A university robotics lab wants a six-legged walking robot for experiments on recovering from damage. They disable a leg, let the robot try odd gaits, and keep the fastest. They'd take three a year, spares included. It runs indoors on dry, flat floors. Every joint has to report its position and load, and it must still get about with any one leg dead. Normal walking should reach 0.2 m/s, fit a lane 600 mm wide, keep 100 mm clear under the body and lift the feet over a 25 mm cable cover.

It carries the lab's own kit, about half a kilo with leads. The computer is 95 x 86 x 23 mm, 8 to 15 V, 8 W, with M3 threads underneath on a 30 x 60 mm pattern. The depth camera is a bar 180 mm wide on a 100 x 38 mm foot, with two M3 holes 24 mm apart, and it needs a clear view ahead. All up I want 3.3 kg at most, so one person can grab it. Give it 40 minutes of walking per charge and a battery that changes in a minute without tools. One hand switch must cut all the drives, and the robot may then sink onto its belly without crushing anything. A short in one leg's lead mustn't burn that lead. Bad gaits will drop the whole weight on one foot: the leg may fold, but nothing may break. Swapping a leg should take 15 minutes with hand tools.

Keep the parts bill under €5,000 without the lab's computer and camera, and don't plan on paying for tooling. We're a small prototype firm with mills, lathes, saws, a welding bench, a laser, a press brake and printers. Outside we can call on moulders, foundries, platers, a circuit-board house and the usual catalogues.

---

**What the gait asks of a leg**

At the 3.3 kg limit the robot weighs 32 N. For 0.2 m/s with margin I take 104 mm steps, two in a 0.8 s cycle: 2 × 104 / 0.8 = 260 mm/s. Three feet carry the robot at a time, one middle foot against two corner feet on the other side. A bad landing puts everything on one foot. As designed the robot comes to about 2.9 kg, so I take that load as 29 N.

Joint feedback, drivers and gears for many small joints are cheapest as bought bus servos. Each reports position and load, and turns its link directly.

| Choice | Alternative | Why it loses |
|---|---|---|
| Three driven joints a leg, 18 in all | Two joints, 12 servos | The middle toe stands 98 mm from its hip. At the ends of a straight step it must be 111 mm away, so it would scrub 13 mm |
| Toes tucked in, the middle ones 43 mm outside the lift axis | Level thigh and upright shin, 86 mm | 12.9 N × 86 mm = 1.1 N·m, about 0.78 RMS over the cycle; the servo is rated 0.5 |
| Lighter servo at the hip | The strong servo everywhere | It works, but costs six dearer servos that the hip does not need |
| Battery between the body plates | Battery under the belly | 25 mm of pack and a 3 mm tray leave 102 mm to the floor, with 2 mm for anything to sit on |

**Torque, joint by joint**

- **Lift and knee: MX-28T**, 2.5 N·m stalled, 0.5 N·m steady. With middle toes 198 mm and corner toes 145 mm from the centre line, a middle foot carries 32.4 × 145 / 343 = 13.7 N. Its lever to the lift axis is 43 mm in mid-step and 55 mm at the ends, so the peak is 0.76 N·m. Loaded half the time at a mean 47 mm, that is 13.7 × 0.047 × 0.71 = 0.46 N·m RMS.
- **Swing: AX-18A**, 1.8 N·m stalled. Its axis is upright, so the weight asks no torque of it. A foot that slips at a friction of 0.8 asks 0.8 × 13.7 N × 111 mm = 1.2 N·m. The middle hips turn 56° in 0.4 s, or 140°/s, against 582°/s unloaded.

**A body as tall as its hip servos**

The hip servos are 32 mm high and stand between two 1.6 mm plates, which they hold apart. That gap also takes the battery, the power board and the switch. Hips lie at x ±60, y ±120 mm, facing outward at 45°, and at x ±100 mm. Each plate needs over 80 openings and a lobed outline, so a circuit-board house drills and routes it from copper-clad glass-epoxy without tooling. The bottom plate has no copper over the battery's mains.

**The hip link takes the landing**

For a load straight up, the worst case is a foot whose lift servo only just holds. The hip then sees 2.5 N·m + 29 N × 55.5 mm = 4.1 N·m. The fork's cheeks are 44 mm apart between their middles, so each carries 93 N. In the 5.5 mm web at the nut pockets I estimate 93 × 13.5 / 72 mm³ = 17 MPa, about half of what printed ABS bears along its layers. The jolt of a drop and the notches of the pockets come on top; drops onto a trial leg must show whether the web has to be thicker.

A folded sheet could not carry the rib, spigot and lips that locate this fork and the lift fork, and 18 a year do not pay for a mould. So it is printed on its side. The lift fork behind it is plain, so it is folded aluminium.

**Thigh, shin and foot**

Two servos lie tail to tail on folded brackets, with 86 mm between axes. Two dowels align the brackets. An idler disc on a ball bearing repeats the horn's face on each servo's far side, so every link is held on both sides.

The shin is two 4 mm ABS plates, 42 mm apart on four aluminium crossbeams. Aluminium plates of that thickness would weigh 2.6 times as much at the end of the leg. The foot stands across them and clamps a rubber toe 149 mm below the knee.

**Pieces and processes at three robots a year**

| Piece | Count | Material | Process and what it asks |
|---|---|---|---|
| Top and bottom plate | 1 each | FR4 | Board drilling and routing; rounded inside corners |
| Power hub | 1 | FR4 | Etched and soldered |
| Switch panel, lead saddles | 1, 2 | ABS | Laser; flat outlines |
| Shin plate, foot plate, foot cheek | 12, 6, 12 | ABS | Laser; small holes in the 4 mm sheet drilled in a jig |
| Hip fork | 6 | ABS | Printed on its side, layers round the U |
| Battery cradle, battery door | 1 each | PETG | Printed upright; supports under the cradle's overhangs |
| Lift fork, thigh bracket | 6, 12 | Aluminium 5052-H32 | Laser and brake; inside radius of one thickness |
| Idler disc, idler cap, crossbeam | 12, 12, 24 | Aluminium 6061-T6 | Turned from bar |
| Pivot bush | 6 | Acetal | Turned from bar |
| Battery pad, door pad | 1 each | Foam | Laser; self-adhesive |
| Pull tab | 1 | PET | Laser |
| Toe | 6 | Natural rubber | Cut from sheet |

Servos, bearings, battery, switch, fuses, plugs, inserts and screws are bought.

**Power that fails one leg at a time**

All servos stalled draw 6 × 2.2 + 12 × 1.4 = 30 A. The 11.1 V, 4,500 mAh pack feeds a 35 A fuse, a 35 A toggle switch and the hub, which has a 30 A fuse. Each leg has two leads, each behind its own 3 A resettable fuse. The heavier one carries 2 × 1.4 = 2.8 A. A separate converter gives the computer 13.8 V × 0.6 A = 8.3 W for its 8 W. Camera, adapter and radio stick may draw 3.5 W more over USB; if the lab's 8 W leaves them out, the converter must grow.

Leads pass the bottom plate in rubber grommets. The thigh's lead hangs in a loop for the joint's travel and is tied to the lift servo, so its plug takes no pull.

**Changing the battery**

The pack slides in from the rear on foam, between the cradle's walls. A snap-in door presses it forward with about 20 N (estimate). To change it, unplug it, pinch the door's two arms and pull the tab.

**Assembly and service**

Legs are built complete on the bench. The bottom plate is wired while open: cradle with hub, fuse holder, switch panel, mains, leg leads. Then the hip servos go on, the top plate, the computer and the camera. Each leg slides over its hip servo and takes four horn screws, the pivot bush and its screw, one plug and a cable tie. A leg comes off the same way. A hip servo needs all six legs and the top plate off.

**Check against the brief**

The model that follows still lacks three changes named here: to the data line, the camera's place and the thigh loops. All three must be made before its release, the loops after a trial on one leg.

| Target | Verdict |
|---|---|
| Three a year, no tooling | Met: no moulds or dies to pay for, only simple drill jigs |
| Joint position and load | Met: reported by all 18 servos |
| 0.2 m/s | To be tested; the gait is set for 0.26 m/s |
| 600 mm lane | Met: about 530 mm over the middle shins in the normal walk |
| 100 mm under the body | Met: 113 mm under the skids; the thigh leads hang lower, beside the body |
| 25 mm cable cover | To be tested: toes rise 30 mm, but only in mid-step, so each must land clear of the cover |
| Walks with a leg dead | Not met if the leg's data wire fails: all legs share one data line, so a fault on it can stop them all. The hub needs a protected data buffer for each leg that cuts itself off when that leg blocks the line, which takes board space. With other failures, to be tested |
| Lab's computer and camera | Mounting met: both are screwed to the top plate, camera in front. Clear view not met: the front shins stand as high as the lenses, about 195 mm, rise some 30 mm more in each step, and can enter the sides of the picture. The camera must stand further forward or higher; how far has to be worked out from its angle of view, and it may cost some balance |
| 3.3 kg | To be weighed; estimate 2.9 kg |
| 40 minutes | To be tested; 4.5 Ah at about 4.8 A gives 56 minutes |
| Battery in a minute, no tools | No tools: met; time to be tested |
| One switch cuts all drives | Met: it breaks the battery's red lead, rated 35 A for about 31 A with all servos stalled; it cuts the computer too |
| Sinks onto its belly | Not met: six skids stand below plugs and body wiring, but the thigh loops reach the floor first, where a skid or a shin can crush them. They must be held clear of skids and shins and still leave the joints their travel; how has to be tried on a leg |
| Short in a leg's lead | Not yet shown: the 3 A resettable fuse on each lead trips only near twice its rating. Its trip time has to be checked against the 22 AWG wire and 3 A plugs |
| Whole weight on one foot | To be tested. A middle leg holds the resting weight: 29 N × 55 mm = 1.6 N·m, against 2.5 stalled. A corner leg at its outer end would need 3.2 N·m, so it folds |
| Leg swap in 15 minutes | To be tested; five screws, a plug and a tie, without the hip servo. Whether the time must cover that too is a question for the lab; if so, its mounting must change |
| €5,000 | Not costed; the parts bill has to be priced before release. Served by lighter hip servos, shared ABS sheet, and printing and folding in place of moulds |

Trade-offs I accept:
- No joint has a brake or a stop, so an unpowered leg goes limp and only the controller keeps neighbouring legs apart. Collisions stay open: safe angle limits, also beside a limp leg, must be worked out and set in the servos.
- The horns have no dowel holes, so each joint's zero is set in the controller.
- The servos are not sealed, which suits dry floors only.

design.py (build123d, millimetres) builds the pieces and their assembly, and ends with product, the parts list, where each made piece names the folder of its shop programs. Part 1 of 3:

FILE: design.py
"""Six-legged research walker with 18 bus servos. It faces -y; its own left is +x."""
import math

from build123d import *


# ---------------------------------------------------------------- skeleton
HIP_Z = 148  # middle of the body above the floor
CORNER_X, CORNER_Y, MIDDLE_X = 60, 120, 100  # hip axes
HIP_REACH, LIFT_REACH = 26.5, 29  # from each fork's axis to its back
COXA, THIGH, SHIN = HIP_REACH + LIFT_REACH, 86, 149  # swing to lift, lift to knee, knee to toe
LEGS = {  # x, y and heading of each hip servo, counter-clockwise from the left front
    "LF": (CORNER_X, -CORNER_Y, -45), "LM": (MIDDLE_X, 0, 0), "LR": (CORNER_X, CORNER_Y, 45),
    "RR": (-CORNER_X, CORNER_Y, 135), "RM": (-MIDDLE_X, 0, 180), "RF": (-CORNER_X, -CORNER_Y, 225)}
STANCE = {  # swing, outward lean of the shin, height of the toe above the floor
    "LF": (21, 3, 0), "LM": (-1, 7, 0), "LR": (-18, 1, 2), "RR": (21, 2, 9), "RM": (0, 3, 0), "RF": (-19, -1, 0)}
SWING_RANGE, LIFT_RANGE, KNEE_RANGE = (-90, 90), (-100, 100), (-50, 135)  # from a level thigh and an upright shin
STEP, CYCLE, STEP_LIFT = 104, 0.8, 30  # two steps a cycle make 0.26 m/s; the height to which a swinging toe rises
MIDDLE_TRACK, CORNER_TRACK = (198, 0), (145, 210)  # middles of the toes' straight tracks: tucked in, so that the lift servos stay within their rating

# ---------------------------------------------------------------- fasteners and stock
# Every screw has a dry locking patch (DIN 267-28), because liquid locker crazes ABS; it is left off the screws
CLEAR = {2: 2.2, 2.5: 2.7, 3: 3.4}  # clearance holes
PITCH = {2: 0.4, 2.5: 0.45, 3: 0.5}
CAP_HEAD = {2: (3.8, 1.5), 2.5: (4.5, 2)}  # ISO 4762: head, key
BUTTON_HEAD = {2.5: (4.7, 1.3, 1.5), 3: (5.7, 1.65, 2)}  # ISO 7380: head, height, key
SUNK_HEAD = {2: (4.48, 1.3), 3: (6.72, 2)}  # ISO 10642: head, key
NUT_AF, NUT_H, M25_NUT, M3_NUT = 4, 1.6, (5, 2), (5.5, 2.4)  # ISO 4032 M2, M2.5 and M3
INSERT_D, INSERT_L = 3.5, 4  # heat-set, M2.5, over its knurl
INSERT_TEETH, INSERT_KNURL, INSERT_TIP = 24, 0.2, 0.3  # depth of its straight knurl, and the chamfer that finds the hole
INSERT_HOLE_D, INSERT_HOLE_L = 3.2, 5.5  # its hole is printed 0.3 under the knurl, which the melt then fills
DOWEL_D, DOWEL_L, DOWEL_PRESS, DOWEL_SLIP = 2, 6, 1.98, 2.1  # ISO 2338; its reamed hole and its drilled one
ABS_T, PLATE_T = 4, 1.6
LIFT_T, BRACKET_T = 2.28, 1.52  # bent to a radius of one thickness
U_PLAY, U_LEAD_IN = 0.1, 0.6  # each bent U is so much wider than what it straddles, and chamfered inside its tips
HORN_D, BOLT_CIRCLE, HUB_HOLE = 22, 16, 8  # Dynamixel horn face: M2 on a 16 mm circle

# ---------------------------------------------------------------- hip servo, Dynamixel AX-18A
AX_HEAD, AX_TAIL, AX_W, AX_H = 11.5, 38.5, 32, 32  # from the axis to each end; over the flanges
AX_FLANGE, AX_WAIST = 4, 24.6
AX_RIDGE_W, AX_RIDGE_TAIL, AX_RIDGE_Z = 20, 31, 18  # raised middle; it keys into both plates, so the top plate comes off to change a hip servo
AX_HORN_Z, AX_HORN_T, AX_BACK_Z = 20, 3.7, 19.7
AX_HOLES = [(-8 * k, side * 13.5) for k in (1, 2, 3, 4) for side in (1, -1)] + [(-35.8, 8), (-35.8, -8)]
AX_SCREWS = [AX_HOLES[k] for k in (0, 1, 4, 5, 8, 9)]  # six of the ten are used on each face
AX_SOCKET_X, AX_SOCKET_Y = -23, 4.7  # two bus sockets in the underside
CASE_SEAM = 0.3  # where each cover of a servo meets its middle case
PIVOT_THREAD = 7  # depth of the M3 rear pivot of both servo types

# ---------------------------------------------------------------- thigh servo, Dynamixel MX-28T
MX_HEAD, MX_TAIL, MX_W, MX_H = 12.8, 37.8, 35.6, 29
MX_FLANGE, MX_WAIST, MX_WAIST_TAIL = 5, 24, 32.5
MX_LID_W, MX_LID_TAIL, MX_LID_Z = 26, 30.5, 17.75
MX_EARS = [(35, 8.5), (35, -8.5)]  # M2.5, with captive nuts
MX_SIDE_Y, MX_SIDE_XS, MX_POCKET_XS = 15.3, (-4, 12, 28), (4, 20)  # holes in the flanges, and the pockets between them
MX_SIDE_HOLES = [(x, side * MX_SIDE_Y) for x in MX_SIDE_XS for side in (1, -1)]
MX_SOCKET_X, MX_SOCKET_W, MX_SOCKET_Y, MX_PLUG_Y = 25, 10, 16.6, 14.2  # one on each side, open toward the tail
SPAN, DISC_T, DISC_GAP = 42, 4, 0.6  # over horn and idler; each disc; under it
HORN_WASHER_D, PILOT_D, DISC_LEAD_IN = 7.4, 7.6, 0.6  # the washer on the horn centres the lift fork and the shin
DISC_Z = SPAN / 2 - DISC_T

# ---------------------------------------------------------------- idler
BEARING_BORE, BEARING_D, BEARING_W = 6, 10, 3  # MR106ZZ
INNER_RING_D, OUTER_RING_BORE = 7.4, 8.6
BEARING_SEAT = 9.99  # N7; it carries no torque, and the link holds the disc's lip against the ring
IDLER_LIP_D = 9  # stops the outer ring only
CAP_T, CAP_LENGTH, CAP_JOURNAL, CAP_BORE = 0.8, 2.9, 5.98, 3.2  # clamps the inner ring to the case
LEAD_IN = 0.3

# ---------------------------------------------------------------- hip link
FORK_W, FORK_CORNER = 24, 3
FORK_T, FORK_WEB = 4, 5.5
FORK_BOLTS = [(x, y) for x in (-8.5, 8.5) for y in (-8.5, 8.5)]  # join the two forks back to back
FORK_SLOT_X, FORK_SLOT = 17, (4, 11)
FORK_SINK, FORK_LEAD_IN = 1, 0.8  # the countersunk horn screws centre themselves and leave no play; a chamfer inside each cheek
NEST_PLAY, NEST, NEST_ANGLE = 0.15, (2, 1.5), 110  # a rib under the upper cheek stops the fork on the horn's rim
SPIGOT_D, SPIGOT_BORE, SPIGOT_L = 7.8, 5.4, 2  # centres the lift fork
LIP_PLAY, LIP = 0.1, (2, 1.5)  # two lips take the lift fork's edges and clock it
BUSH_D, BUSH_L = 7.7, 4.7  # the fork's lower cheek runs on it
SKID_D, SKID_L, SKID_BORE, SKID_FLOOR, SKID_EDGE = 12, 11, 6.5, 1, 1  # the bush's head: the body sits down on these six, clear of plugs and leads
CHEEK_TIP = 3  # the lift fork covers the inner half of each disc
CHEEK_SLOTS, CHEEK_SLOT = (11, 16.5), (3, 11)  # from the fork's back
CHEEK_ANGLES = (90, 135, 180, 225, 270)
WEB_WINDOW_X, WEB_WINDOW = 13, (4, 10)

# ---------------------------------------------------------------- thigh and shin
BRACKET_W, BRACKET_REACH = 25, 12
DOWEL_X = 8  # each bracket's dowel finds the slip hole of its twin
SHIN_TOP, SHIN_BOTTOM = 47, -122
SHIN_EDGE = [(9, SHIN_TOP), (20, 12), (20, -32), (10, SHIN_BOTTOM)]  # half of the outline
SHIN_MIDDLE_WINDOWS = [[(-7.5, 41), (7.5, 41), (0, 33.5)], [(-12.5, -16.5), (12.5, -16.5), (0, -34)]]
SHIN_SIDE_WINDOWS = [[(1.5, 18), (12.5, 18), (7, 36), (1.5, 30.5)], [(1.5, -37), (12.5, -21.5), (12.5, -32), (5, -89), (1.5, -89)]]
WINDOW_R = 1
BEAMS = [(side * x, y) for x, y in ((14, -51), (7.5, -105)) for side in (1, -1)]
BEAM_D, BEAM_THREAD, BEAM_DRILL = 6, 7.5, 9.5  # depths
TAB_YS, TAB_L, TAB_PLAY = (-98, -114), 5, 0.2  # two tabs a side locate the foot
FOOT_SCREW_Y, FOOT_SCREW_SLOT = -106, 3.2  # between them, a screw draws the foot's edge against each shin plate
NUT_SEAT_X, NUT_WINDOW = 18, (4, 5.6)  # its nut lies in a T-slot
FOOT_TOP, FOOT_KNUCKLE, FOOT_BOTTOM, FOOT_W = -94, -124, -138, SPAN
FOOT_TAPER = 36  # each flank, from upright
FOOT_TOP_WINDOW = [(-11, -98), (11, -98), (0, -108)]
FOOT_SIDE_WINDOW = [(2, -112), (16, -112), (16, -118), (4.5, -134), (2, -134)]
FOOT_BOLTS, TOE_BOLTS = [(16.3, -124), (-16.3, -124)], [(3.8, -141.8), (-3.8, -141.8)]
FOOT_CHEEK_T, FOOT_CHEEK_TOP, TOE_PROUD, TOE_R = 2, -120, 2.5, 4  # the toe's clamp
TOE_T, SLEEVE_D = 4.5, 3.2  # the bolts draw the cheeks onto two sleeves, and squeeze the rubber by a ninth

# ---------------------------------------------------------------- body
DECK_Z = AX_H / 2 + PLATE_T  # top of the top plate, from the body's middle
LOBE_W, LOBE_TIP, LOBE_R, BAY_R = 38, 15, 11, 42
WINDOW_PLAY, WINDOW_CORNER, HORN_WINDOW_D = 0.3, 1.5, 23
LEAD_SLOT_X, LEAD_SLOT = -43, (4.5, 10)  # behind each hip servo
GROMMET_WALL, GROMMET_LIP = 0.7, 1  # a split grommet lines each slot of the bottom plate
PANEL_Y, PANEL_W, PANEL_TAB_X, PANEL_TAB_W, PANEL_PLAY = -96, 44, 13, 6, 0.3
PANEL_SLOT = (9, ABS_T + PANEL_PLAY)
SWITCH_D, SWITCH_HOLE, SWITCH_BUSH, SWITCH_PIVOT, SWITCH_LEVER, SWITCH_TILT = 12, 12.2, 8, 4.8, 11, 13  # M12 toggle switch
SWITCH_CASE, SWITCH_TAGS, SWITCH_TAG_L = (29, 17.5, 20), (-9.5, 0), 8
ACCESS_D = 6.5  # under each screw of computer and camera

# ---------------------------------------------------------------- battery and its cradle
BATTERY = (42, 135, 25)  # three cells, 4500 mAh; it slides out rearward between the hip servos
PAD, PAD_T, PAD_CLEAR = (38, 134), 3, 2  # it rides on foam, which keeps it off the ties and screw heads of the belly
CRADLE_X, CRADLE_FRONT, CRADLE_REAR, CRADLE_WALL, CRADLE_H = 21.8, -46, 116, 2.2, 15  # inside of the walls that guide and stop the pack; no lead crosses them
BATTERY_END = CRADLE_FRONT + 0.1 + BATTERY[1]  # the front wall prints up to 0.1 proud
BATTERY_Y = BATTERY_END - BATTERY[1] / 2
TONGUE_Y, TONGUE_ZS, CRADLE_LEAD_IN = 98, (8.1, 27.6), (1, 2)  # the walls end in flared tongues between the rear servos' flanges, with room to lift these out
BRIDGE_YS, BRIDGE_L, BRIDGE_Z, BRIDGE_LEAD_IN = (CRADLE_FRONT, 80), 8, 28.8, (4, 2)  # two bridges keep the pack's nose and tail down
PULL_TAB, PULL_TAB_LAP = (14, 95, 0.5), 60  # stuck on the pack; it stands 20 out of the plates
DOOR_T, DOOR_H, DOOR_PLAY, DOOR_NOTCH = 3, 28.5, 0.2, (16, 10)  # the door stands on the sill; width and floor of the notch for the pack's leads and tab
DOOR_PAD, DOOR_PAD_T, DOOR_PAD_SQUEEZED = (39, 23), 4, 3  # presses the pack against the front wall with about 20 N
DOOR_Y, DOOR_X = BATTERY_END + DOOR_PAD_SQUEEZED, CRADLE_X - DOOR_PLAY
ARM_T, ARM_END, ARM_GRIP, ARM_ROOT_R = 1.5, 123, (1.4, 6), 1  # its two arms are pinched to draw it out, with 6 N; they strain 0.7%
CATCH_Y, CATCH_Z, BARB, BARB_LAND, CATCH_PLAY = 112, 17, (1, 4.5, 10), 0.5, (1.5, 0.3)  # a barb on each catches 0.8 deep in a window of the tongue; overtravel, and play above and below
SILL_Y, RAMP_Y, RAMP_TIP = 90, (97, 103), 0.6  # a ramp lifts the pack's nose to the height of the pad
HUB_WALL_Y, CRADLE_TAB_YS, CRADLE_TAB_L, CRADLE_TAB_PLAY = (-65, 70), (-25, 45), 8, 0.4  # the left wall is tall, carries the hub, and keys into the top plate
BOSS_D, CRADLE_POST = 7, (-24.6, -48.8)  # round the inserts
CLIP_W, CLIP_ROOM, CLIP_T, CLIP_MOUTH, CLIP_FLOOR = 6, 5.5, 1.6, 2, 1.2  # hold the right legs' leads to the outside of the walls
FRONT_CLIP_XS, SIDE_CLIP_YS = (6, -8), (-26, 16, 44)
XT60, XT60_NOSE, XT60_GRIP, XT60_PITCH = (15.5, 8.1, 16), 7.5, 9, 7.2  # Amass XT60: the socket, and the plug's length inside and outside it
XT60_MOUTH_Y, XT60_EARS, XT60_EAR, SILL_FLOOR = 102, (12.5, 94), (7, 5), 1.4  # the pack's socket is screwed under the belly's rear edge

# ---------------------------------------------------------------- the battery's mains
MAIN_HOLDER, MAIN_HOLDER_Y, MAIN_HOLDER_BACK = (18, 24, 9), 56, 4  # the main fuse's holder lies under the belly, 18 behind the socket; from its leads to its back
MAIN_FLANGE, MAIN_SCREW_X, MAIN_SCREW_PITCH = (13, 20, 2), -10, 12
MAIN_FUSE, MAIN_BLADES = (19.1, 5.1, 12.3), (14.5, 0.65, 6.5)  # ISO 8820-3 standard blade; it pulls out to the left
MAINS_GROMMET_AT, MAINS_HOLE, MAINS_BORE, MAINS_LIP = (-35, 58), 12, 8, (16, 2)  # both leads enter the body here
MAINS_BARE = [(-50, 17), (35, 17), (35, 75), (20, 75), (20, 112), (-20, 112), (-20, 75), (-50, 75)]  # the belly has no copper over socket, fuse and mains
SADDLE, TIE_SLOT = (9, 19, 2), (4, 2)  # under the belly they are tied down on saddles, through slots of the plate
SADDLES = [(0, 78, 90), (MAINS_GROMMET_AT[0] / 2, 26.5, 0)]  # x, y and heading: behind the socket, and in the turn to the grommet
CLEAT_W, CLEAT_BAR, CLEAT_POST = 8, 2, 14  # in the body they are tied to three cleats of the cradle, each with a tunnel behind its face
CLEATS = [(-32, 0, 21.5, -90, 7), (-20, -69, 18.5, 0, 20), (19, -72.3, 26, -15, 9)]  # the leads' x, y, height and heading, and the cleat's depth: at the waist, and on each side of the switch's tags

# ---------------------------------------------------------------- power hub
HUB, HUB_CORNER, HUB_X, HUB_T = (144, 30), 2, 28.5, 1.6  # it stands upright, with its x along the body; plugs and fuse pull straight out into the left bays
HUB_RIB_YS, HUB_BOSS_YS = (-17, 34), (-61.75, 61.75)  # its four screws
HUB_COLUMNS, HUB_ROW = {"LF": -43, "LM": 43, "LR": 50.5, "RR": -65.5, "RM": -58, "RF": -50.5}, 9  # a leg's hip is fed from the lower row, its thigh from the upper
HUB_INLET, HUB_FUSE, HUB_OUTLET, HUB_ADAPTER = (-25.5, 0), (-34.5, 0), (58, HUB_ROW), (65.5, HUB_ROW)
PLUG, PLUG_DEPTH, WIRE_PITCH, SOCKET = (8, 3.6, 8), 5.5, 2.5, (9.9, 4.9, 6)  # Molex SPOX, three pins; sockets and fuse holder are drawn without their solder pins
PLUG_PROUD, GRIP = PLUG[2] - PLUG_DEPTH, 0.04
CAVITY = (PLUG[0] - GRIP, PLUG[1] - GRIP)
OUTLET, OUTLET_PLUG = (7.4, 5.75, 7), (5.7, 4.1, 8)  # JST XH, two pins: no bus plug fits the computer's outlet
FUSE_HOLDER, FUSE_PINS, FUSE_PIN_D, XT60_PIN_D = (16, 6.7, 7.3), (9.92, 3.4), 1.78, 4.5
FUSE, FUSE_BLADES, FUSE_DEPTH = (10.9, 3.8, 8.8), (10.9, 0.8, 7.5), 6.5  # ISO 8820-3 mini blade
TIE_W, TIE_T, TIE_HEAD = 2.5, 1, (5, 4.7, 3.6)  # a cable tie through the lift servo's flange takes the pull of the hanging lead
POWER_BEND = 11  # least radius of the mains
WIRE_D, RIBBON, POWER_D, USB_D = 1.3, 1.35, 3.5, 3.5  # a lead's three wires lie side by side between its plugs

# ---------------------------------------------------------------- equipment on the top plate
PC, PC_Y, PC_RIB_H, PC_RIBS, PC_RIB_PITCH = (95, 86, 23), 43, 2, 15, 3.7
PC_RIB_W, PC_SEAM_Z, SEAM = 1.8, 17, 0.5
PC_BUTTON_X, PC_BUTTON_D = 30, 6  # power button, in the front face
PC_LID_SCREWS = [(x, y) for x in (-37.5, 37.5) for y in (-36, 36)]
PC_SCREWS = [(x, y) for x in (-15, 15) for y in (-30, 30)]  # M3 from below
DECK_THREAD = 7.5  # its depth in computer and camera
PC_PORT_Z, STICK_Y, CAMERA_PORT_Y, JACK_Y, ADAPTER_PORT_Y = 11, 31, 9, -14, 25
USB, USB_GRIP = (12, 4.5, 9), (15, 8)  # USB-A shell and its depth in the socket; the moulded grip
USB_PORT = (USB[0] - GRIP, USB[1] - GRIP, USB[2])
JACK_D, JACK_GRIP = 3.5, (8, 14)
CAMERA, CAMERA_Y, CAMERA_Z = (180, 33, 22), -25, 30  # the bar, and its middle above the plate
CAMERA_FOOT, CAMERA_PIVOT, CAMERA_TILT = (100, 38, 4), 11, 15
CAMERA_PLINTH, CAMERA_EDGE = (18, 20, 1.5), 1.2  # a step under the hinge; the blend round the front cover
CAMERA_SCREWS = [(-12, 0), (12, 0)]  # M3 from below, into the hinge's lugs
CAMERA_WINDOW_X, CAMERA_WINDOW, CAMERA_LENSES = 34, (46, 19), ((-25, 15), (21, 9), (47, 11))
ADAPTER, ADAPTER_NOSE, ADAPTER_AT, ADAPTER_HEADING = (66, 33, 15), (18, 11), (-11.5, 47), 70
ADAPTER_WALL, ADAPTER_TAPE, LAMP_AT, ADAPTER_GROOVE_X = 1.5, (24, 20, 1), (27, -4), 58
FERRITE, FERRITE_AT = (13, 20), (-32, 11.5, 30)  # on the camera's lead

UP = (Align.CENTER, Align.CENTER, Align.MIN)
DOWN = (Align.CENTER, Align.CENTER, Align.MAX)


def circle_of(angles):
    return [(BOLT_CIRCLE / 2 * math.cos(math.radians(a)), BOLT_CIRCLE / 2 * math.sin(math.radians(a))) for a in angles]


CROSS, SQUARE, EIGHT = circle_of(range(0, 360, 90)), circle_of(range(45, 360, 90)), circle_of(range(0, 360, 45))


def mirrored(points):
    return [(-x, y) for x, y in reversed(points)]


def rounded(points, radius):
    """A polygon with round corners."""
    with BuildSketch() as sketch:
        with BuildLine():
            Polyline(*points, close=True)
        make_face()
        fillet(sketch.vertices(), radius)
    face = sketch.sketch.face()
    return face if face.normal_at().Z > 0 else -face


# ================================================================ body plates
def lobe_place(leg):
    x, y, heading = LEGS[leg]
    return Pos(x, y) * Rot(0, 0, heading)


def plate_outline():
    """Six lobes, joined by bays of one radius."""
    off = LOBE_W / 2 + BAY_R
    side_x, end_y = CORNER_X - CORNER_Y + off * (1 + math.sqrt(2)), CORNER_Y - CORNER_X + off * math.sqrt(2)
    bays = [(side_x, -off), (side_x, off), (0, end_y), (-side_x, off), (-side_x, -off), (0, -end_y)]
    lobes = []
    for k, leg in enumerate(LEGS):
        place = lobe_place(leg)
        before, after = ((place.inverse() * Pos(*bay)).position.X for bay in (bays[k - 1], bays[k]))
        lobes.append([(place * Pos(x, side * LOBE_W / 2)).position for x, side in ((before, -1), (LOBE_TIP, -1), (LOBE_TIP, 1), (after, 1))])
    with BuildSketch() as outline:
        with BuildLine():
            for k, corners in enumerate(lobes):
                FilletPolyline(*corners, radius=LOBE_R)
                RadiusArc(lobes[k - 1][-1], corners[0], BAY_R)
        make_face()
    return outline.sketch


def servo_window():
    """Clears the hip servo's raised middle and its horn."""
    with BuildSketch() as window:
        Rectangle(AX_RIDGE_TAIL + WINDOW_PLAY, AX_RIDGE_W + 2 * WINDOW_PLAY, align=(Align.MAX, Align.CENTER))
        fillet(window.vertices().group_by(Axis.X)[0], WINDOW_CORNER)
        Circle(HORN_WINDOW_D / 2)
    return window.sketch


def body_plate(holes, slots=()):
    outline, window = plate_outline(), servo_window()
    with BuildPart() as plate:
        with BuildSketch():
            add(outline)
            with Locations(*[lobe_place(leg) for leg in LEGS]):
                add(window, mode=Mode.SUBTRACT)
                with Locations(*AX_HOLES):
                    Circle(CLEAR[2] / 2, mode=Mode.SUBTRACT)
                with Locations((LEAD_SLOT_X, 0)):
                    RectangleRounded(*LEAD_SLOT, WINDOW_CORNER, mode=Mode.SUBTRACT)
            for at, size, radius in [((side * PANEL_TAB_X, PANEL_Y), PANEL_SLOT, WINDOW_CORNER) for side in (1, -1)] + list(slots):
                with Locations(at):
                    RectangleRounded(*size, radius, mode=Mode.SUBTRACT)
            for at, d in holes:
                with Locations(at):
                    Circle(d / 2, mode=Mode.SUBTRACT)
        extrude(amount=PLATE_T)
    return plate.part


DECK_SCREWS = [(x, PC_Y + y) for x, y in PC_SCREWS] + [(x, CAMERA_Y + y) for x, y in CAMERA_SCREWS]
HUB_SCREWS = [(y, 0) for y in HUB_RIB_YS + HUB_BOSS_YS]
CRADLE_SCREWS = [((CRADLE_X + HUB_X) / 2, y) for y in HUB_RIB_YS] + [CRADLE_POST]
SILL_SCREWS = [(side * XT60_EARS[0], XT60_EARS[1]) for side in (1, -1)]
CRADLE_TABS = [(CRADLE_X + CRADLE_WALL / 2, y) for y in CRADLE_TAB_YS]
HOLDER_SCREWS = [(MAIN_SCREW_X, MAIN_HOLDER_Y + side * MAIN_SCREW_PITCH / 2) for side in (1, -1)]
SADDLE_PLACES = [Pos(x, y) * Rot(0, 0, heading) for x, y, heading in SADDLES]
CLEAT_PLACES = [Pos(x, y, z) * Rot(0, 0, heading) for x, y, z, heading, depth in CLEATS]
PAIR_W = XT60_PITCH + POWER_D  # over both mains, under the belly
TIE_SLOTS = [Pos(0, side * (PAIR_W + TIE_SLOT[1]) / 2) for side in (1, -1)]


def make_top_plate():
    return body_plate([(at, CLEAR[3]) for at in DECK_SCREWS], [(at, (CRADLE_WALL + CRADLE_TAB_PLAY, CRADLE_TAB_L + 2), 1) for at in CRADLE_TABS])


def make_bottom_plate():
    holes = [(at, CLEAR[2.5]) for at in CRADLE_SCREWS + SILL_SCREWS + HOLDER_SCREWS] + [(at, ACCESS_D) for at in DECK_SCREWS] + [(MAINS_GROMMET_AT, MAINS_HOLE)]
    return body_plate(holes, [(place * slot, TIE_SLOT, 0.6) for place in SADDLE_PLACES for slot in TIE_SLOTS])


def make_switch_panel():
    with BuildPart() as panel:
        with BuildSketch():
            RectangleRounded(PANEL_W, AX_H - PANEL_PLAY, WINDOW_R)
            with GridLocations(2 * PANEL_TAB_X, 0, 2, 1):
                RectangleRounded(PANEL_TAB_W, 2 * DECK_Z, 0.5)
            Circle(SWITCH_HOLE / 2, mode=Mode.SUBTRACT)
        extrude(amount=ABS_T)
    return panel.part


def make_battery_pad():
    """Open over the access holes, the ties and the fuse holder's screws."""
    with BuildPart() as pad:
        with BuildSketch():
            with Locations((0, BATTERY_Y)):
                RectangleRounded(*PAD, 2)
            with Locations(*[(x + math.copysign(ACCESS_D, x), y) for x, y in DECK_SCREWS]):
                SlotCenterToCenter(2 * ACCESS_D, ACCESS_D + 0.5, mode=Mode.SUBTRACT)
            with Locations(*SADDLE_PLACES):
                RectangleRounded(TIE_W + PAD_CLEAR, PAIR_W + 2 * TIE_T + PAD_CLEAR, 1, mode=Mode.SUBTRACT)
            with Locations(*HOLDER_SCREWS):
                Circle((BUTTON_HEAD[2.5][0] + PAD_CLEAR) / 2, mode=Mode.SUBTRACT)
        extrude(amount=PAD_T)
    return pad.part


def make_lead_saddle():
    """Keeps the mains off the belly; the tie passes through its two slots."""
    with BuildPart() as saddle:
        with BuildSketch():
            RectangleRounded(*SADDLE[:2], WINDOW_R)
            with Locations(*TIE_SLOTS):
                RectangleRounded(*TIE_SLOT, 0.6, mode=Mode.SUBTRACT)
        extrude(amount=SADDLE[2])
    return saddle.part


def clip_section():
    """A hook on the outside of a wall, with x measured from that wall; the leads go in edgewise past its lip."""
    outer, lip = CLIP_ROOM + CLIP_T, CRADLE_H - 0.8
    with BuildSketch() as section:
        Polygon((0, 0), (outer, 0), (outer, CRADLE_H), (CLIP_MOUTH, CRADLE_H), (CLIP_MOUTH, lip), (CLIP_ROOM, lip - CLIP_ROOM + CLIP_MOUTH), (CLIP_ROOM, CLIP_FLOOR), (0, CLIP_FLOOR), align=None)
    return section.sketch


def make_battery_cradle():
    """A frame without a floor, which stands on the bottom plate."""
    outer, front, tall = CRADLE_X + CRADLE_WALL, CRADLE_FRONT - CRADLE_WALL, AX_H - CRADLE_TAB_PLAY / 2
    flare, flare_length = CRADLE_LEAD_IN
    hub_seat = Plane.YZ.offset(HUB_X).shift_origin((HUB_X, 0, AX_H / 2))
    clips = [Plane((x, front, 0), (0, -1, 0), (-1, 0, 0)) for x in FRONT_CLIP_XS] + [Plane((-outer, y, 0), (-1, 0, 0), (0, 1, 0)) for y in SIDE_CLIP_YS]
    hook = clip_section()
    with BuildPart() as cradle:
        with BuildSketch():  # guide walls
            Polygon((-outer, front), (outer, front), (outer, CRADLE_REAR), (-outer, CRADLE_REAR), align=None)
            side = [(CRADLE_X, CRADLE_FRONT), (CRADLE_X, CRADLE_REAR - flare_length), (CRADLE_X + flare, CRADLE_REAR)]
            Polygon(*side, *mirrored(side), align=None, mode=Mode.SUBTRACT)
        extrude(amount=tall)
        with Locations((0, BRIDGE_YS[0] + BRIDGE_L, CRADLE_H)):  # they are low between the bridges
            Box(2 * outer, BRIDGE_YS[1] - BRIDGE_YS[0] - BRIDGE_L, tall, align=(Align.CENTER, Align.MIN, Align.MIN), mode=Mode.SUBTRACT)
        with BuildSketch(Plane.YZ), Locations(*[(y, BRIDGE_Z) for y in BRIDGE_YS]):  # bridges
            Polygon((0, 0), (BRIDGE_L - BRIDGE_LEAD_IN[0], 0), (BRIDGE_L, BRIDGE_LEAD_IN[1]), (BRIDGE_L, tall - BRIDGE_Z), (0, tall - BRIDGE_Z), align=None)
        extrude(amount=CRADLE_X, both=True)
        with Locations((0, TONGUE_Y, TONGUE_ZS[0] - tall), (0, TONGUE_Y, TONGUE_ZS[1])):  # under and over the tongues
            Box(2 * outer, CRADLE_REAR - TONGUE_Y, tall, align=(Align.CENTER, Align.MIN, Align.MIN), mode=Mode.SUBTRACT)
        with Locations((0, CATCH_Y, CATCH_Z)):  # windows for the door's barbs
            Box(2 * outer, BARB[1] + CATCH_PLAY[0], BARB[2] + 2 * CATCH_PLAY[1], align=(Align.CENTER, Align.MAX, Align.CENTER), mode=Mode.SUBTRACT)
        with Locations((*CRADLE_POST, 0)):
            Cylinder(BOSS_D / 2, CRADLE_H, align=UP)
        with Locations((CRADLE_X, HUB_WALL_Y[0], 0)):  # the hub's wall
            Box(CRADLE_WALL, HUB_WALL_Y[1] - HUB_WALL_Y[0], tall, align=Align.MIN)
        with Locations(*[(x, y, 0) for x, y in CRADLE_SCREWS[:2]]):
            Box(HUB_X - CRADLE_X, BOSS_D, tall, align=UP)
        with BuildSketch(hub_seat), Locations(*[(y, 0) for y in HUB_BOSS_YS]):
            Circle(BOSS_D / 2)
        extrude(amount=CRADLE_X - HUB_X)
        with Locations(*[(x, y, tall) for x, y in CRADLE_TABS]):
            Box(CRADLE_WALL, CRADLE_TAB_L, PLATE_T, align=UP)
        chamfer(cradle.edges().group_by(Axis.Z)[-1], LEAD_IN)
        with BuildSketch(Plane.YZ):  # sill and ramp
            Polygon((SILL_Y, 0), (RAMP_Y[1], 0), (RAMP_Y[1], RAMP_TIP), (RAMP_Y[0], PAD_T), (SILL_Y, PAD_T), align=None)
        extrude(amount=CRADLE_X, both=True)
        with Locations((0, SILL_Y, 0)):
            Box(2 * outer, RAMP_Y[0] - SILL_Y, PAD_T, align=(Align.CENTER, Align.MIN, Align.MIN))
        with Locations((-CRADLE_X - CRADLE_WALL / 2, CLEATS[0][1], 0)):  # carries the cleat at the waist
            Box(CRADLE_WALL, CLEAT_POST, CLEATS[0][2] + POWER_D, align=UP)
        for place, (*at, depth) in zip(CLEAT_PLACES, CLEATS):
            with Locations(place * Pos(0, POWER_D / 2)):
                Box(CLEAT_W, depth, 2 * POWER_D, align=(Align.CENTER, Align.MIN, Align.CENTER))
                with Locations((0, CLEAT_BAR)):
                    Box(*TIE_SLOT, 2 * POWER_D, align=(Align.CENTER, Align.MIN, Align.CENTER), mode=Mode.SUBTRACT)
        for plane in clips:
            extrude(plane * hook, amount=CLIP_W / 2, both=True)
        with Locations(*[(x, y, PAD_T) for x, y in SILL_SCREWS]):
            CounterBoreHole(CLEAR[2.5] / 2, BUTTON_HEAD[2.5][0] / 2 + 0.25, PAD_T - SILL_FLOOR, PAD_T)
        with Locations(*[Pos(x, y) * Rot(180, 0, 0) for x, y in CRADLE_SCREWS], *[hub_seat.location * Pos(*at) for at in HUB_SCREWS]):
            Cylinder(INSERT_HOLE_D / 2, INSERT_HOLE_L, align=DOWN, mode=Mode.SUBTRACT)
    return cradle.part


def door_notch():
    with BuildSketch() as notch:
        with Locations((0, DOOR_NOTCH[1])):
            RectangleRounded(DOOR_NOTCH[0], DOOR_H, 2, align=(Align.CENTER, Align.MIN))
    return notch.sketch


def make_battery_door():
    """Plugs the cradle's mouth; the origin is the middle of its lower front edge. A push from the pack turns both arms further into their windows."""
    catch, end, notch = CATCH_Y - DOOR_Y, ARM_END - DOOR_Y, door_notch()
    inner, (rise, length, height), (proud, grip) = DOOR_X - ARM_T, BARB, ARM_GRIP
    side = [(DOOR_X - 2 * LEAD_IN, 0), (DOOR_X, 2 * LEAD_IN), (DOOR_X, end - grip), (DOOR_X + proud, end - grip), (DOOR_X + proud, end - 1), (DOOR_X + proud - 1, end), (inner, end), (inner, DOOR_T)]
    with BuildPart() as door:
        with BuildSketch() as plan:
            Polygon(*side, *mirrored(side), align=None)
            fillet(plan.vertices().filter_by_position(Axis.Y, DOOR_T - 0.1, DOOR_T + 0.1), ARM_ROOT_R)
        extrude(amount=DOOR_H)
        with BuildSketch(Plane.XY.offset(CATCH_Z - PAD_T)):  # barbs
            Polygon((DOOR_X, catch - length), (DOOR_X + rise, catch - BARB_LAND), (DOOR_X + rise, catch), (DOOR_X, catch), align=None)
            mirror(about=Plane.YZ)
        extrude(amount=height / 2, both=True)
        with BuildSketch(Plane.XZ), Locations((0, CATCH_Z - PAD_T - height / 2)):  # their undersides slope, to print without support
            Polygon((DOOR_X, 0), (DOOR_X + rise, 0), (DOOR_X + rise, rise), align=None)
            mirror(about=Plane.YZ)
        extrude(amount=-catch, mode=Mode.SUBTRACT)
        extrude(Plane.XZ * notch, amount=-DOOR_T, mode=Mode.SUBTRACT)
    return door.part


def make_door_pad():
    notch = door_notch()
    with BuildPart() as pad:
        with BuildSketch():
            with Locations((0, BATTERY[2] / 2)):
                RectangleRounded(*DOOR_PAD, 2)
            add(notch, mode=Mode.SUBTRACT)
        extrude(amount=DOOR_PAD_T)
    return pad.part


def make_pull_tab():
    """The origin is at the pack's tail."""
    with BuildPart() as tab:
        with BuildSketch(), Locations((0, -PULL_TAB_LAP)):
            RectangleRounded(*PULL_TAB[:2], 4, align=(Align.CENTER, Align.MIN))
        extrude(amount=PULL_TAB[2])
    return tab.part


def make_power_hub():
    with BuildPart() as board:
        with BuildSketch():
            RectangleRounded(*HUB, HUB_CORNER)
            with Locations(*HUB_SCREWS):
                Circle(CLEAR[2.5] / 2, mode=Mode.SUBTRACT)
            with Locations(HUB_FUSE), GridLocations(*reversed(FUSE_PINS), 2, 2):
                Circle(FUSE_PIN_D / 2, mode=Mode.SUBTRACT)
            with Locations(HUB_INLET), GridLocations(0, XT60_PITCH, 1, 2):
                Circle(XT60_PIN_D / 2, mode=Mode.SUBTRACT)
        extrude(amount=HUB_T)
    return board.part


# ================================================================ hip link
def make_hip_fork():
    """Straddles the hip servo: the upper cheek on the horn, the lower one on the bush."""
    inner, outer, web = AX_HORN_Z, AX_HORN_Z + FORK_T, HIP_REACH - FORK_WEB
    with BuildPart() as fork:
        with BuildSketch(Plane.XZ) as side:
            with Locations((-FORK_W / 2, 0)):
                Rectangle(HIP_REACH + FORK_W / 2, 2 * outer, align=(Align.MIN, Align.CENTER))
            chamfer(side.vertices().group_by(Axis.X)[-1], FORK_CORNER)
            with Locations((web, 0)):
                RectangleRounded(2 * HIP_REACH, 2 * inner, 2.5, align=(Align.MAX, Align.CENTER), mode=Mode.SUBTRACT)
        extrude(amount=FORK_W / 2, both=True)
        with BuildSketch():
            Circle(FORK_W / 2)
            Rectangle(HIP_REACH, FORK_W, align=(Align.MIN, Align.CENTER))
            Circle(HUB_HOLE / 2, mode=Mode.SUBTRACT)
            with Locations((FORK_SLOT_X, 0)):
                RectangleRounded(*FORK_SLOT, 1.5, mode=Mode.SUBTRACT)
        extrude(amount=outer, both=True, mode=Mode.INTERSECT)
        with BuildSketch(Plane.YZ):  # lead-in round the tips of both cheeks
            Polygon((FORK_W / 2 - FORK_LEAD_IN, inner), (FORK_W / 2, inner), (FORK_W / 2, inner + FORK_LEAD_IN), align=None)
            mirror(about=Plane.XZ)
        revolve(axis=Axis.Z, revolution_arc=180, mode=Mode.SUBTRACT)
        with BuildSketch(Plane.XZ.rotated((0, 0, -NEST_ANGLE / 2))), Locations((HORN_D / 2 + NEST_PLAY, inner)):
            Rectangle(*NEST, align=(Align.MIN, Align.MAX))
        revolve(axis=Axis.Z, revolution_arc=NEST_ANGLE)
        with BuildSketch(Plane.YZ.offset(HIP_REACH)):
            Circle(SPIGOT_D / 2)
        extrude(amount=SPIGOT_L)
        chamfer(fork.edges().group_by(Axis.X)[-1], LEAD_IN)
        with BuildSketch(Plane.YZ.offset(HIP_REACH)), GridLocations(0, FORK_W + 2 * LIP_PLAY + LIP[0], 1, 2):
            Rectangle(FORK_W, LIP[0])
        extrude(amount=LIP[1])
        chamfer(fork.edges().filter_by(Axis.Y).group_by(Axis.X)[-1], LEAD_IN)
        with Locations((0, 0, -outer)):  # lead-in for the bush
            Cone(HUB_HOLE / 2 + 0.5, HUB_HOLE / 2, 0.5, align=UP, mode=Mode.SUBTRACT)
        with Locations(*[(x, y, outer - FORK_SINK) for x, y in CROSS]):
            CounterSinkHole(CLEAR[2] / 2, SUNK_HEAD[2][0] / 2, FORK_T, 90)
        with BuildSketch(Plane.YZ.offset(web)):
            Circle(SPIGOT_BORE / 2)
            with Locations(*FORK_BOLTS):
                Circle(CLEAR[2] / 2)
        extrude(amount=FORK_WEB + SPIGOT_L, mode=Mode.SUBTRACT)
        with BuildSketch(Plane.YZ.offset(web)):  # nut pockets
            with Locations(*FORK_BOLTS):
                RegularPolygon(NUT_AF / 2 + 0.1, 6, major_radius=False)
        extrude(amount=NUT_H, mode=Mode.SUBTRACT)
    return fork.part


def make_pivot_bush():
    with BuildPart() as bush:
        Cylinder(BUSH_D / 2, BUSH_L, align=UP)
        chamfer(bush.edges().group_by(Axis.Z)[0], LEAD_IN)
        with Locations((0, 0, BUSH_L)):
            Cylinder(SKID_D / 2, SKID_L, align=UP)
        chamfer(bush.edges().group_by(Axis.Z)[-1], SKID_EDGE)
        with Locations((0, 0, BUSH_L + SKID_L)):
            CounterBoreHole(CAP_BORE / 2, SKID_BORE / 2, SKID_L - SKID_FLOOR)
    return bush.part


def channel(gap, height, sheet):
    """The section of a bent U that stands on its back."""
    with BuildSketch() as section:
        Rectangle(gap + 2 * sheet, height, align=(Align.CENTER, Align.MIN))
        fillet(section.vertices().group_by(Axis.Y)[0], 2 * sheet)
        with Locations((0, sheet)):
            RectangleRounded(gap, 2 * height, sheet, align=(Align.CENTER, Align.MIN), mode=Mode.SUBTRACT)
    return section.sketch


def web_holes(bolts, windows=()):
    """The holes by which forks and brackets go back to back."""
    with BuildSketch() as holes:
        Circle(HUB_HOLE / 2)
        with Locations(*bolts):
            Circle(CLEAR[2] / 2)
        for x in windows:
            with Locations((x, 0)):
                RectangleRounded(*WEB_WINDOW, 1.2)
    return holes.sketch


def lift_cheek():
    """A cheek of the lift fork, with y measured from the fork's back."""
    with BuildSketch() as cheek:
        Polygon((-FORK_W / 2, 0), (FORK_W / 2, 0), (FORK_W / 2, CHEEK_SLOTS[1]), (HORN_D / 2, LIFT_REACH + CHEEK_TIP),
                (-HORN_D / 2, LIFT_REACH + CHEEK_TIP), (-FORK_W / 2, CHEEK_SLOTS[1]), align=None)
        fillet(cheek.vertices().group_by(Axis.Y)[-1], 3)
        with Locations((0, LIFT_REACH)):
            Circle(PILOT_D / 2, mode=Mode.SUBTRACT)
            Rectangle(PILOT_D, 2 * CHEEK_TIP, align=(Align.CENTER, Align.MIN), mode=Mode.SUBTRACT)
            with Locations(*[(y, x) for x, y in circle_of(CHEEK_ANGLES)]):
                Circle(CLEAR[2] / 2, mode=Mode.SUBTRACT)
        fillet(cheek.vertices().group_by(Axis.Y)[-1].filter_by_position(Axis.X, -PILOT_D * 0.6, PILOT_D * 0.6), 1)
        with Locations(*[(0, y) for y in CHEEK_SLOTS]):
            RectangleRounded(CHEEK_SLOT[1], CHEEK_SLOT[0], 1.2, mode=Mode.SUBTRACT)
    return cheek.sketch


def bracket_cheek():
    with BuildSketch() as cheek:
        Rectangle(BRACKET_W, BRACKET_REACH, align=(Align.CENTER, Align.MIN))
        fillet(cheek.vertices().group_by(Axis.Y)[-1], 3)
        with Locations(*[(y, THIGH / 2 - x) for x, y in MX_EARS]):
            Circle(CLEAR[2.5] / 2, mode=Mode.SUBTRACT)
    return cheek.sketch


def bent_u(gap, sheet, cheek, holes, reamed=()):
    size = cheek.bounding_box().size
    section = channel(gap, size.Y, sheet)
    with BuildPart() as u:
        extrude(Plane.XZ * section, amount=size.X / 2, both=True)
        extrude(Plane.YZ * cheek, amount=gap, both=True, mode=Mode.INTERSECT)
        extrude(holes, amount=sheet, mode=Mode.SUBTRACT)
        with BuildSketch(Plane.XZ), Locations((0, size.Y)):  # lead-in
            Trapezoid(gap + 2 * U_LEAD_IN, U_LEAD_IN, 45, align=(Align.CENTER, Align.MIN), rotation=180)
        extrude(amount=size.X / 2, both=True, mode=Mode.SUBTRACT)
        for at, d in reamed:
            with Locations(at):
                Hole(d / 2)
    return u.part


def make_lift_fork():
    return bent_u(SPAN + U_PLAY, LIFT_T, lift_cheek(), web_holes(FORK_BOLTS, (WEB_WINDOW_X, -WEB_WINDOW_X)))


# ================================================================ thigh
DOWEL_HOLES = [((DOWEL_X, 0), DOWEL_PRESS), ((-DOWEL_X, 0), DOWEL_SLIP)]


def make_thigh_bracket():
    return bent_u(MX_H + U_PLAY, BRACKET_T, bracket_cheek(), web_holes(SQUARE), DOWEL_HOLES)


def make_idler_disc():
    """Repeats the horn's face on the back of a thigh servo."""
    with BuildPart() as disc:
        Cylinder(HORN_D / 2, DISC_T, align=UP)
        Cylinder(BEARING_SEAT / 2, BEARING_W, align=UP, mode=Mode.SUBTRACT)
        chamfer(disc.edges().group_by(Axis.Z)[0], LEAD_IN)
        chamfer(disc.edges().group_by(Axis.Z)[-1], DISC_LEAD_IN)
        Hole(IDLER_LIP_D / 2)
        with Locations(*EIGHT):
            Hole(1)  # M2
    return disc.part


def make_idler_cap():
    with BuildPart() as cap:
        Cylinder(CAP_JOURNAL / 2, CAP_LENGTH, align=DOWN)
        chamfer(cap.edges().group_by(Axis.Z)[0], LEAD_IN)
        Cylinder(INNER_RING_D / 2, CAP_T, align=UP)
        Hole(CAP_BORE / 2)
    return cap.part


# ================================================================ shin
def make_shin_plate():
    """The knee axis is the origin; a Y-shaped web stands above it and another below."""
    outline = rounded(mirrored(SHIN_EDGE) + SHIN_EDGE, 5)
    windows = [rounded(points, WINDOW_R) for points in SHIN_MIDDLE_WINDOWS + SHIN_SIDE_WINDOWS + [mirrored(w) for w in SHIN_SIDE_WINDOWS]]
    with BuildPart() as plate:
        with BuildSketch():
            add(outline)
            add(windows, mode=Mode.SUBTRACT)
            Circle(PILOT_D / 2, mode=Mode.SUBTRACT)
            with Locations(*[(0, y) for y in TAB_YS]):
                Rectangle(ABS_T + TAB_PLAY, TAB_L + TAB_PLAY, mode=Mode.SUBTRACT)
        extrude(amount=ABS_T)
        with Locations(*CROSS):
            Hole(CLEAR[2] / 2)
        with Locations(*BEAMS):
            Hole(CLEAR[2.5] / 2)
        with Locations((0, FOOT_SCREW_Y, ABS_T)):
            CounterSinkHole(CLEAR[3] / 2, SUNK_HEAD[3][0] / 2, ABS_T, 90)
    return plate.part


def make_crossbeam():
    with BuildPart() as beam:
        Cylinder(BEAM_D / 2, SPAN)
        chamfer(beam.edges().filter_by(GeomType.CIRCLE), LEAD_IN)
        with Locations(Pos(0, 0, SPAN / 2), Pos(0, 0, -SPAN / 2) * Rot(180, 0, 0)):
            Hole(1.25, BEAM_THREAD)  # M2.5
            Hole(1.025, BEAM_DRILL)
    return beam.part


def flank(y):
    """The point of the foot's slanted flank at that height."""
    return FOOT_W / 2 - (FOOT_KNUCKLE - y) * math.tan(math.radians(FOOT_TAPER)), y


def make_foot_plate():
    """Stands across the shin, on four tabs, and is screwed to both shin plates."""
    edge = [(FOOT_W / 2, FOOT_TOP), (FOOT_W / 2, FOOT_KNUCKLE), flank(FOOT_BOTTOM)]
    outline = rounded(mirrored(edge) + edge, WINDOW_R)
    windows = [rounded(points, WINDOW_R) for points in (FOOT_TOP_WINDOW, FOOT_SIDE_WINDOW, mirrored(FOOT_SIDE_WINDOW))]
    with BuildPart() as plate:
        with BuildSketch():
            add(outline)
            with Locations(*[(0, y) for y in TAB_YS]):
                RectangleRounded(SPAN + 2 * ABS_T, TAB_L, 0.8)
            add(windows, mode=Mode.SUBTRACT)
            with Locations((0, FOOT_SCREW_Y)), PolarLocations(NUT_SEAT_X, 2):  # T-slots
                Rectangle(*NUT_WINDOW, align=(Align.MAX, Align.CENTER), mode=Mode.SUBTRACT)
                Rectangle(FOOT_W / 2 - NUT_SEAT_X, FOOT_SCREW_SLOT, align=(Align.MIN, Align.CENTER), mode=Mode.SUBTRACT)
        extrude(amount=ABS_T)
        with Locations(*FOOT_BOLTS):
            Hole(CLEAR[2] / 2)
    return plate.part


def make_foot_cheek():
    """One on each side of the foot plate; they clamp the toe."""
    inside = FOOT_SIDE_WINDOW[3]
    rim = inside[0] + (FOOT_CHEEK_TOP - inside[1]) * math.tan(math.radians(FOOT_TAPER)) - 1
    edge = [inside, (rim, FOOT_CHEEK_TOP), (FOOT_W / 2, FOOT_CHEEK_TOP), (FOOT_W / 2, FOOT_KNUCKLE), flank(TOE_PROUD - SHIN)]
    outline = rounded(mirrored(edge) + edge, WINDOW_R)
    with BuildPart() as cheek:
        extrude(outline, amount=FOOT_CHEEK_T)
        with Locations(*FOOT_BOLTS, *TOE_BOLTS):
            Hole(CLEAR[2] / 2)
    return cheek.part


def make_toe():
    edge = [flank(FOOT_BOTTOM), (flank(-SHIN)[0] + 1.5, -SHIN)]
    with BuildPart() as toe:
        with BuildSketch() as outline:
            Polygon(*reversed(mirrored(edge) + edge), align=None)
            fillet(outline.vertices().group_by(Axis.Y)[0], TOE_R)
            fillet(outline.vertices().group_by(Axis.Y)[-1], 0.5)
        extrude(amount=TOE_T)
        with Locations(*TOE_BOLTS):
            Hole(SLEEVE_D / 2)
    return toe.part


def make_toe_sleeve():
    with BuildPart() as sleeve:
        Cylinder(SLEEVE_D / 2, ABS_T)
        Hole(CLEAR[2] / 2)
    return sleeve.part


# ================================================================ bought servos and their plugs
def case_outline(head, tail, width, corner):
    """A servo seen along its axis, with the tail toward +x."""
    with BuildSketch() as outline:
        with Locations((-head, 0)):
            Rectangle(head + tail, width, align=(Align.MIN, Align.CENTER))
        chamfer(outline.vertices().group_by(Axis.X)[0], corner)
        fillet(outline.vertices().group_by(Axis.X)[-1], 2)
    return outline.sketch


def make_hip_servo_case():
    flanges = Rot(0, 0, 180) * case_outline(AX_HEAD, AX_TAIL, AX_W, 5)
    waist = Rot(0, 0, 180) * case_outline(AX_HEAD, AX_TAIL - 4.5, AX_WAIST, 1.3)
    with BuildPart() as case:
        extrude(flanges, amount=AX_H / 2, both=True)
        with Locations((-4.5, 0, 0)):  # nut channels along both sides and the tail
            Box(AX_TAIL, AX_W, AX_H - 2 * AX_FLANGE, align=(Align.MAX, Align.CENTER, Align.CENTER), mode=Mode.SUBTRACT)
        extrude(waist, amount=AX_H / 2, both=True)
        with BuildSketch() as ridge:
            Rectangle(AX_RIDGE_TAIL, AX_RIDGE_W, align=(Align.MAX, Align.CENTER))
            fillet(ridge.vertices().group_by(Axis.X)[0], WINDOW_CORNER)
            Circle(AX_RIDGE_W / 2)
        extrude(ridge.sketch, amount=AX_RIDGE_Z)
        extrude(ridge.sketch, amount=-AX_BACK_Z)
        with Locations((0, 0, AX_H / 2)):  # room for the horn, and the output's bush
            Cylinder(HORN_D / 2 + 0.3, AX_HORN_T, align=UP, mode=Mode.SUBTRACT)
            Cylinder(4.03, 9, align=DOWN, mode=Mode.SUBTRACT)
        with Locations(*[(x, y, side * (AX_H - AX_FLANGE) / 2) for x, y in AX_HOLES for side in (1, -1)]):
            Cylinder(1, AX_FLANGE, mode=Mode.SUBTRACT)
        with Locations((0, 0, -AX_BACK_Z)):
            Cylinder(1.5, PIVOT_THREAD, align=UP, mode=Mode.SUBTRACT)
            with Locations((AX_SOCKET_X, AX_SOCKET_Y), (AX_SOCKET_X, -AX_SOCKET_Y)):
                Box(CAVITY[1], CAVITY[0], PLUG_DEPTH, align=UP, mode=Mode.SUBTRACT)
    return case.part

def make_hip_servo_horn():
    with BuildPart() as horn:
        with Locations((0, 0, AX_HORN_Z)):
            Cylinder(HORN_D / 2, AX_HORN_T, align=DOWN)
            chamfer(horn.edges().group_by(Axis.Z)[-1], LEAD_IN)
            Cylinder(4, 12, align=DOWN)
            Cylinder(3.5, 2, align=DOWN, mode=Mode.SUBTRACT)
            with Locations(*CROSS):
                Hole(1, AX_HORN_T)
            with Locations((0, 0, -2)):  # head of the horn's own screw
                Cone(2.7, 2, 1.8, align=UP)
    return horn.part


def make_thigh_servo_case():
    flanges = case_outline(MX_HEAD, MX_TAIL, MX_W, 4)
    waist = case_outline(MX_HEAD, MX_WAIST_TAIL, MX_WAIST, 0.5)
    lid = case_outline(MX_HEAD, MX_LID_TAIL, MX_LID_W, 3)
    with BuildPart() as case:
        extrude(flanges, amount=MX_H / 2, both=True)
        chamfer(case.edges().filter_by(Axis.Y).group_by(Axis.X)[-1], LEAD_IN)
        Box(3 * MX_TAIL, MX_W, MX_H - 2 * MX_FLANGE, mode=Mode.SUBTRACT)
        extrude(waist, amount=MX_H / 2, both=True)
        extrude(lid, amount=MX_LID_Z, both=True)
        chamfer(case.edges().group_by(Axis.Z)[0] + case.edges().group_by(Axis.Z)[-1], 0.6)
        with Locations(Pos(), Rot(180, 0, 0)):
            with Locations((0, 0, DISC_Z - DISC_GAP)):
                Cylinder(HORN_D / 2 + 0.4, DISC_T, align=UP, mode=Mode.SUBTRACT)
            with Locations(*[(x, y, MX_H / 2) for x, y in MX_EARS]):
                Hole(1.25, MX_FLANGE)
            with Locations(*[(x, y, MX_H / 2) for x, y in MX_SIDE_HOLES]):
                Hole(1.35, MX_FLANGE)
            with Locations(*[(x, math.copysign(MX_W / 2, y), MX_H / 2 - MX_FLANGE) for x, y in MX_SIDE_HOLES]):  # nut pockets
                Box(5.2, MX_W - MX_WAIST, 2.2, align=UP, mode=Mode.SUBTRACT)
            with Locations(*[(x, side * MX_SIDE_Y, MX_H / 2) for x in MX_POCKET_XS for side in (1, -1)]):
                Box(4, 3, 1.5, align=DOWN, mode=Mode.SUBTRACT)
        with Locations((0, 0, -DISC_Z)):  # seat for the idler's inner ring
            Cylinder(INNER_RING_D / 2, DISC_GAP, align=UP)
            Cylinder(1.5, PIVOT_THREAD, align=UP, mode=Mode.SUBTRACT)
        with Locations((0, 0, DISC_Z)):
            Cylinder(3.03, 10, align=DOWN, mode=Mode.SUBTRACT)
        with Locations(*[(x, side * 9.5, -MX_LID_Z) for x in (13, 27) for side in (1, -1)]):  # wells of the four case screws
            Cylinder(1.9, 1.5, align=UP, mode=Mode.SUBTRACT)
        with Locations((MX_SOCKET_X, 0, 0)):
            Box(MX_SOCKET_W, MX_W, MX_SOCKET_W, mode=Mode.SUBTRACT)
        with Locations(*[(-MX_HEAD, 0, side * (MX_H / 2 - MX_FLANGE - CASE_SEAM / 2)) for side in (1, -1)]):  # seams across the head
            Box(2 * CASE_SEAM, MX_W, CASE_SEAM, mode=Mode.SUBTRACT)
    return case.part


def make_thigh_servo_horn():
    with BuildPart() as horn:
        with Locations((0, 0, DISC_Z)):
            Cylinder(HORN_D / 2, DISC_T, align=UP)
            chamfer(horn.edges().group_by(Axis.Z)[-1], DISC_LEAD_IN)
            Cylinder(3, 9, align=DOWN)
        with Locations((0, 0, SPAN / 2)):
            with Locations(*EIGHT):
                Hole(1, DISC_T)
            Cylinder(HORN_WASHER_D / 2, 0.6, align=UP)  # washer and head of the horn's own screw
            Cylinder(2.25, 2.6, align=UP)
        with BuildSketch(Plane.XY.offset(SPAN / 2 + 2.6)):
            RegularPolygon(1, 6, major_radius=False)
        extrude(amount=-1.5, mode=Mode.SUBTRACT)
    return horn.part


def make_thigh_servo_sockets():
    with BuildPart() as sockets:
        with Locations((MX_SOCKET_X, 0, 0)):
            Box(MX_SOCKET_W, 2 * MX_SOCKET_Y, MX_SOCKET_W)
        with Locations(*[(MX_SOCKET_X + (MX_SOCKET_W - PLUG_DEPTH) / 2, side * MX_PLUG_Y) for side in (1, -1)]):
            Box(PLUG_DEPTH, CAVITY[1], CAVITY[0], mode=Mode.SUBTRACT)
    return sockets.part


def keyed(width, depth, corner):
    """The section of a plug; its two cut corners key it."""
    with BuildSketch() as section:
        Rectangle(width, depth)
        chamfer(section.vertices().group_by(Axis.Y)[0], corner)
    return section.sketch


def keyed_plug(size):
    """z = 0 is the socket's mouth, and pin 1 lies toward -x."""
    section = keyed(*size[:2], 0.7)
    with BuildPart() as plug:
        extrude(Pos(0, 0, -PLUG_DEPTH) * section, amount=size[2])
    return plug.part


def keyed_socket(size, plug):
    section = keyed(plug[0] - GRIP, plug[1] - GRIP, 0.7)
    with BuildPart() as socket:
        Box(*size, align=UP)
        extrude(Pos(0, 0, size[2]) * section, amount=-PLUG_DEPTH, mode=Mode.SUBTRACT)
    return socket.part


def make_bus_plug():
    return keyed_plug(PLUG)


def make_bus_socket():
    return keyed_socket(SOCKET, PLUG)


def make_outlet_plug():
    return keyed_plug(OUTLET_PLUG)


def make_outlet_socket():
    return keyed_socket(OUTLET, OUTLET_PLUG)


def xt60_section(less=0):
    """Its chamfered end, toward -x, is the minus pole."""
    with BuildSketch() as section:
        Rectangle(XT60[0] - less, XT60[1] - less)
        chamfer(section.vertices().group_by(Axis.X)[0], 2.5 - less / 3)
    return section.sketch


def xt60_socket(ears=()):
    """z = 0 is the mouth."""
    shell, cavity = xt60_section(), xt60_section(1.6 + GRIP)
    ear_z = XT60_EARS[1] - XT60_MOUTH_Y
    with BuildPart() as socket:
        extrude(shell, amount=-XT60[2])
        if ears:
            with BuildSketch(Plane.XZ.offset(XT60[1] / 2)), Locations((0, ear_z)):
                SlotCenterToCenter(2 * XT60_EARS[0], XT60_EAR[0])
                with Locations(*ears):
                    Circle(1.25, mode=Mode.SUBTRACT)
            extrude(amount=-XT60_EAR[1])
        extrude(cavity, amount=-XT60_NOSE, mode=Mode.SUBTRACT)
    return socket.part


def make_inlet_socket():
    return xt60_socket()


def make_battery_socket():
    return xt60_socket([(x, 0) for x, y in SILL_SCREWS])


def make_power_plug():
    grip, nose = xt60_section(), xt60_section(1.6)
    with BuildPart() as plug:
        extrude(grip, amount=XT60_GRIP)
        extrude(nose, amount=-XT60_NOSE)
    return plug.part


def make_fuse_holder():
    with BuildPart() as holder:
        Box(*FUSE_HOLDER, align=UP)
        with Locations((0, 0, FUSE_HOLDER[2])):
            Box(FUSE_BLADES[0] - GRIP, FUSE_BLADES[1] - GRIP, FUSE_DEPTH, align=DOWN, mode=Mode.SUBTRACT)
    return holder.part


def blade_fuse(body, blades):
    with BuildPart() as fuse:
        Box(*body, align=UP)
        chamfer(fuse.edges().group_by(Axis.Z)[-1], 0.5)
        Box(*blades, align=DOWN)
    return fuse.part


def make_blade_fuse():
    return blade_fuse(FUSE, FUSE_BLADES)


def make_main_fuse():
    return blade_fuse(MAIN_FUSE, MAIN_BLADES)


def make_main_fuse_holder():
    """Hangs under z = 0; its leads are crimped in along y, and the fuse enters from +x."""
    with BuildPart() as holder:
        with Locations((-MAIN_HOLDER_BACK, 0, 0)):
            Box(*MAIN_HOLDER, align=(Align.MIN, Align.CENTER, Align.MAX))
            chamfer(holder.edges().group_by(Axis.Z)[0], 1)
            Box(*MAIN_FLANGE, align=(Align.MAX, Align.CENTER, Align.MAX))
        fillet(holder.edges().filter_by(Axis.Z).group_by(Axis.X)[0], 3)
        with Locations(*[(x - XT60_PITCH / 2, y - MAIN_HOLDER_Y) for x, y in HOLDER_SCREWS]):
            Hole(CLEAR[2.5] / 2)
        with Locations(Pos(MAIN_HOLDER[0] - MAIN_HOLDER_BACK, 0, -MAIN_HOLDER[2] / 2) * Plane.YZ.location):
            Box(MAIN_BLADES[0] - GRIP, MAIN_BLADES[1] - GRIP, MAIN_BLADES[2], align=DOWN, mode=Mode.SUBTRACT)
    return holder.part


def make_mains_grommet():
    """z = 0 is the plate's upper face."""
    with BuildPart() as grommet:
        with Locations((0, 0, 0), (0, 0, -PLATE_T - MAINS_LIP[1])):
            Cylinder(MAINS_LIP[0] / 2, MAINS_LIP[1], align=UP)
        fillet(grommet.edges().filter_by(GeomType.CIRCLE), 0.8)
        Cylinder(MAINS_HOLE / 2, PLATE_T, align=DOWN)
        Hole(MAINS_BORE / 2)
        fillet(grommet.edges().filter_by(GeomType.CIRCLE).filter_by(lambda edge: abs(edge.radius - MAINS_BORE / 2) < 0.01), 0.4)
    return grommet.part


def make_lead_grommet():
    with BuildPart() as grommet:
        with BuildSketch(Plane.XY.offset(-PLATE_T - GROMMET_LIP), Plane.XY):
            SlotOverall(LEAD_SLOT[1] + 2 * GROMMET_LIP, LEAD_SLOT[0] + 2 * GROMMET_LIP, rotation=90)
        extrude(amount=GROMMET_LIP)
        with BuildSketch():
            RectangleRounded(*LEAD_SLOT, WINDOW_CORNER)
        extrude(amount=-PLATE_T)
        with BuildSketch():
            RectangleRounded(*[size - 2 * GROMMET_WALL for size in LEAD_SLOT], WINDOW_CORNER - GROMMET_WALL)
        extrude(amount=PLATE_T + GROMMET_LIP, both=True, mode=Mode.SUBTRACT)
    return grommet.part
